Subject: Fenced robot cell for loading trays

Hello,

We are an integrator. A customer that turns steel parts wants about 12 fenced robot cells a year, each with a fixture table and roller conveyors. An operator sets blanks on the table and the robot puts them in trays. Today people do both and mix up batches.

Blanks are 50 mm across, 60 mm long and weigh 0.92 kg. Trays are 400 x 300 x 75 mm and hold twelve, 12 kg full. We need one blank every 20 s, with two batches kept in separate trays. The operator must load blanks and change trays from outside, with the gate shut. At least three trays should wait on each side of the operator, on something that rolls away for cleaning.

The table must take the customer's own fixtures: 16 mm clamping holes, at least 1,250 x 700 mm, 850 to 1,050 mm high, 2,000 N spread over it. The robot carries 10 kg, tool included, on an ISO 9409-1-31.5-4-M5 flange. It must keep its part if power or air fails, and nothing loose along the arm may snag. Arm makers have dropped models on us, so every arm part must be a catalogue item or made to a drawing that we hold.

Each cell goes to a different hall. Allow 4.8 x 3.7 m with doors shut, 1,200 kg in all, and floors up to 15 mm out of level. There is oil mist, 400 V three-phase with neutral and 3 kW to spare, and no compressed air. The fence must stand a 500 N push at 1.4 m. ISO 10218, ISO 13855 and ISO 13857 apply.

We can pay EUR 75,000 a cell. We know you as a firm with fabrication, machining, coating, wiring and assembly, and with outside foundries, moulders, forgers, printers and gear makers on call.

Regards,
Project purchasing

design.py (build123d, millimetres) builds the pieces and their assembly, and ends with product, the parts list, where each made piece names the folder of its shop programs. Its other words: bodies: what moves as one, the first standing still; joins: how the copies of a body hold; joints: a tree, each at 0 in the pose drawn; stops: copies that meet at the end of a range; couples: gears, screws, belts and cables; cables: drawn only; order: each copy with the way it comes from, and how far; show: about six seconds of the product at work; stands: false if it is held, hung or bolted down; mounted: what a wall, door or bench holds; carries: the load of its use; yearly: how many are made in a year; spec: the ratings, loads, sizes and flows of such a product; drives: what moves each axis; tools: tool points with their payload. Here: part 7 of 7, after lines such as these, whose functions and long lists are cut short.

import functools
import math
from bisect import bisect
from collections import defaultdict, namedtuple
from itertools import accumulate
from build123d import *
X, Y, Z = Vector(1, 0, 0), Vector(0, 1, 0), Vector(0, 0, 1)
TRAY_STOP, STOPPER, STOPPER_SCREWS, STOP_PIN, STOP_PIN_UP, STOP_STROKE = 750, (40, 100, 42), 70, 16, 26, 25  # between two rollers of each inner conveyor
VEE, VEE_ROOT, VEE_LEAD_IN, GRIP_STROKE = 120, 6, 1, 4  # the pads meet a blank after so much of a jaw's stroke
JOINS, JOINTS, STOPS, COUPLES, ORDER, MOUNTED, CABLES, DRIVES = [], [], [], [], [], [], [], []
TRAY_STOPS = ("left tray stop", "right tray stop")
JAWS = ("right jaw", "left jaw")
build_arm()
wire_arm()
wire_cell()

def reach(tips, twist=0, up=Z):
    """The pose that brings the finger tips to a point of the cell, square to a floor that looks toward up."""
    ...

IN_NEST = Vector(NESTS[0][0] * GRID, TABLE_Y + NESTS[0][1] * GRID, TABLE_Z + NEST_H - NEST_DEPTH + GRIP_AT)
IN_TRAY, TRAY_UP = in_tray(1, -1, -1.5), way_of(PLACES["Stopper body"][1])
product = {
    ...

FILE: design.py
    # Rails: 400 V with neutral and earth from the works, through the isolator. The 16 A breaker and two contactors in series feed the controller's
    # six amplifiers, which give 200 V at 17 A peak (J1, J2), 9 A (J3, J4) and 3 A (J5, J6). The 6 A breaker feeds what stays on after a stop:
    # the controller's logic, with 5 V 1 A for the six encoders; the compressor, 230 V 3 A; and the 24 V 10 A supply, fused at 2 A a line, for PLC,
    # the three relays, touch panel, lamps, the three light curtains, the control boxes and the gate lock. The tray stops' 24 V 1.7 A reaches the
    # PLC outputs that switch them only through both contacts of the lane relay. The six brakes' 24 V 3 A comes from the controller through both
    # contacts of the brake relay; the controller also feeds the pendant, and keeps the brake release's pack charged.
    # Earth: cabinet, door, station, riser and fence each have a stud, and the arm's base a screw; a wire in the harness bonds turret, upper arm, elbow
    # and forearm, and each motor's fourth core ends on a screw in its housing. Controller and compressor are earthed through their cables.
    # Each motor has one line from the base's connector: phases and earth, and a pair each for brake, encoder supply, data, and the 3.3 V 50 uA from
    # the backup board that keeps its encoder's count. The valve board switches the gripper's valve from a controller output.
    # Emergency: eight stop buttons (panel, controller, pendant, gate, both hatches, two inside) go on two channels to the safety relay. It drops the lane
    # relay, so that the pins rise, orders a braked stop, and 0.5 s later drops both contactors and the brake relay (stop category 1), watching the
    # feedback contacts of all four; the brakes then close by their springs. The open gate does the same; its request button stops the arm and unlocks it.
    # Teaching and zeroing: with the controller's key at teach, the pendant's enabling switch, held in its middle position, takes the place of gate and
    # curtains; the arm moves only from the pendant, at a safe 250 mm/s, and the lane relay stays off.
    # Rescue: the brake release puts one chosen brake on its own pack while its button is held, with or without mains, past the brake relay. The dead
    # amplifiers short the windings, so a freed link sinks slowly and can be pushed away (ISO 10218-1, 5.13).
    # Loading: no curtain is ever muted. Any broken curtain stops the arm wherever it is, under power and watched by the controller's safe inputs
    # (category 2). The stop latches: it ends only by the reset at that opening or gate, which lies outside with the whole cell in view, and then a green
    # button on the deck. So the arm stands still all through loading, and stays still behind someone who has climbed in.
    # Changing trays: the amber lamp calls the operator to a full tray. The hatch's request button first stops the arm, then keeps the pin down while it is
    # held; the arm uses that lane again when the stop's sensor finds a tray, the curtain is clear and the hatch is reset.
    # Distances, ISO 13855: curtain 12 ms, relay 15 and controller 25 come before the braking. From full speed that takes 250 ms, which asks 500; every
    # link is held to a safe 250 mm/s before it can come within 700 of a curtain. From there braking takes 40 ms, which asks 2000 x 0.092 = 184;
    # the nearest nest is 243 behind the front curtain, and the nearest edge of a tray 268 behind a hatch's.
    # Air, 6 bar: compressor, base connector, valve, spiral hose, gripper, which keeps its part if air or power fails. Hoses are listed as cables
    "cables": CABLES,
    "show": [
        {"move": reach(IN_NEST + Z * 150), "seconds": 1},
        {"move": reach(IN_NEST), "seconds": 0.5},
        {"move": dict.fromkeys(JAWS, GRIP_STROKE), "seconds": 0.3},
        {"move": reach(IN_NEST + Z * 150), "seconds": 0.5},
        {"move": {"J1": 20, "J2": -10, "J3": 10, "J4": 90, "J5": -45, "J6": 180}, "seconds": 1},
        {"move": reach(IN_TRAY + TRAY_UP * 200, 360, TRAY_UP), "seconds": 1},
        {"move": reach(IN_TRAY, 360, TRAY_UP), "seconds": 0.5},
        {"move": dict.fromkeys(JAWS, 0), "seconds": 0.3},
        {"move": reach(IN_TRAY + TRAY_UP * 200, 360, TRAY_UP), "seconds": 0.5},
        {"move": {f"J{k}": 0 for k in range(1, 7)}, "seconds": 1},
        {"move": {TRAY_STOPS[1]: STOP_STROKE}, "seconds": 0.3},
        {"move": {TRAY_STOPS[1]: 0}, "seconds": 0.3},
    ],
    "spec": {"grams": 980000, "volts": 400, "watts": 3000,
             "mates": [["Tool flange-1", "PCD 31.5"]]},
}
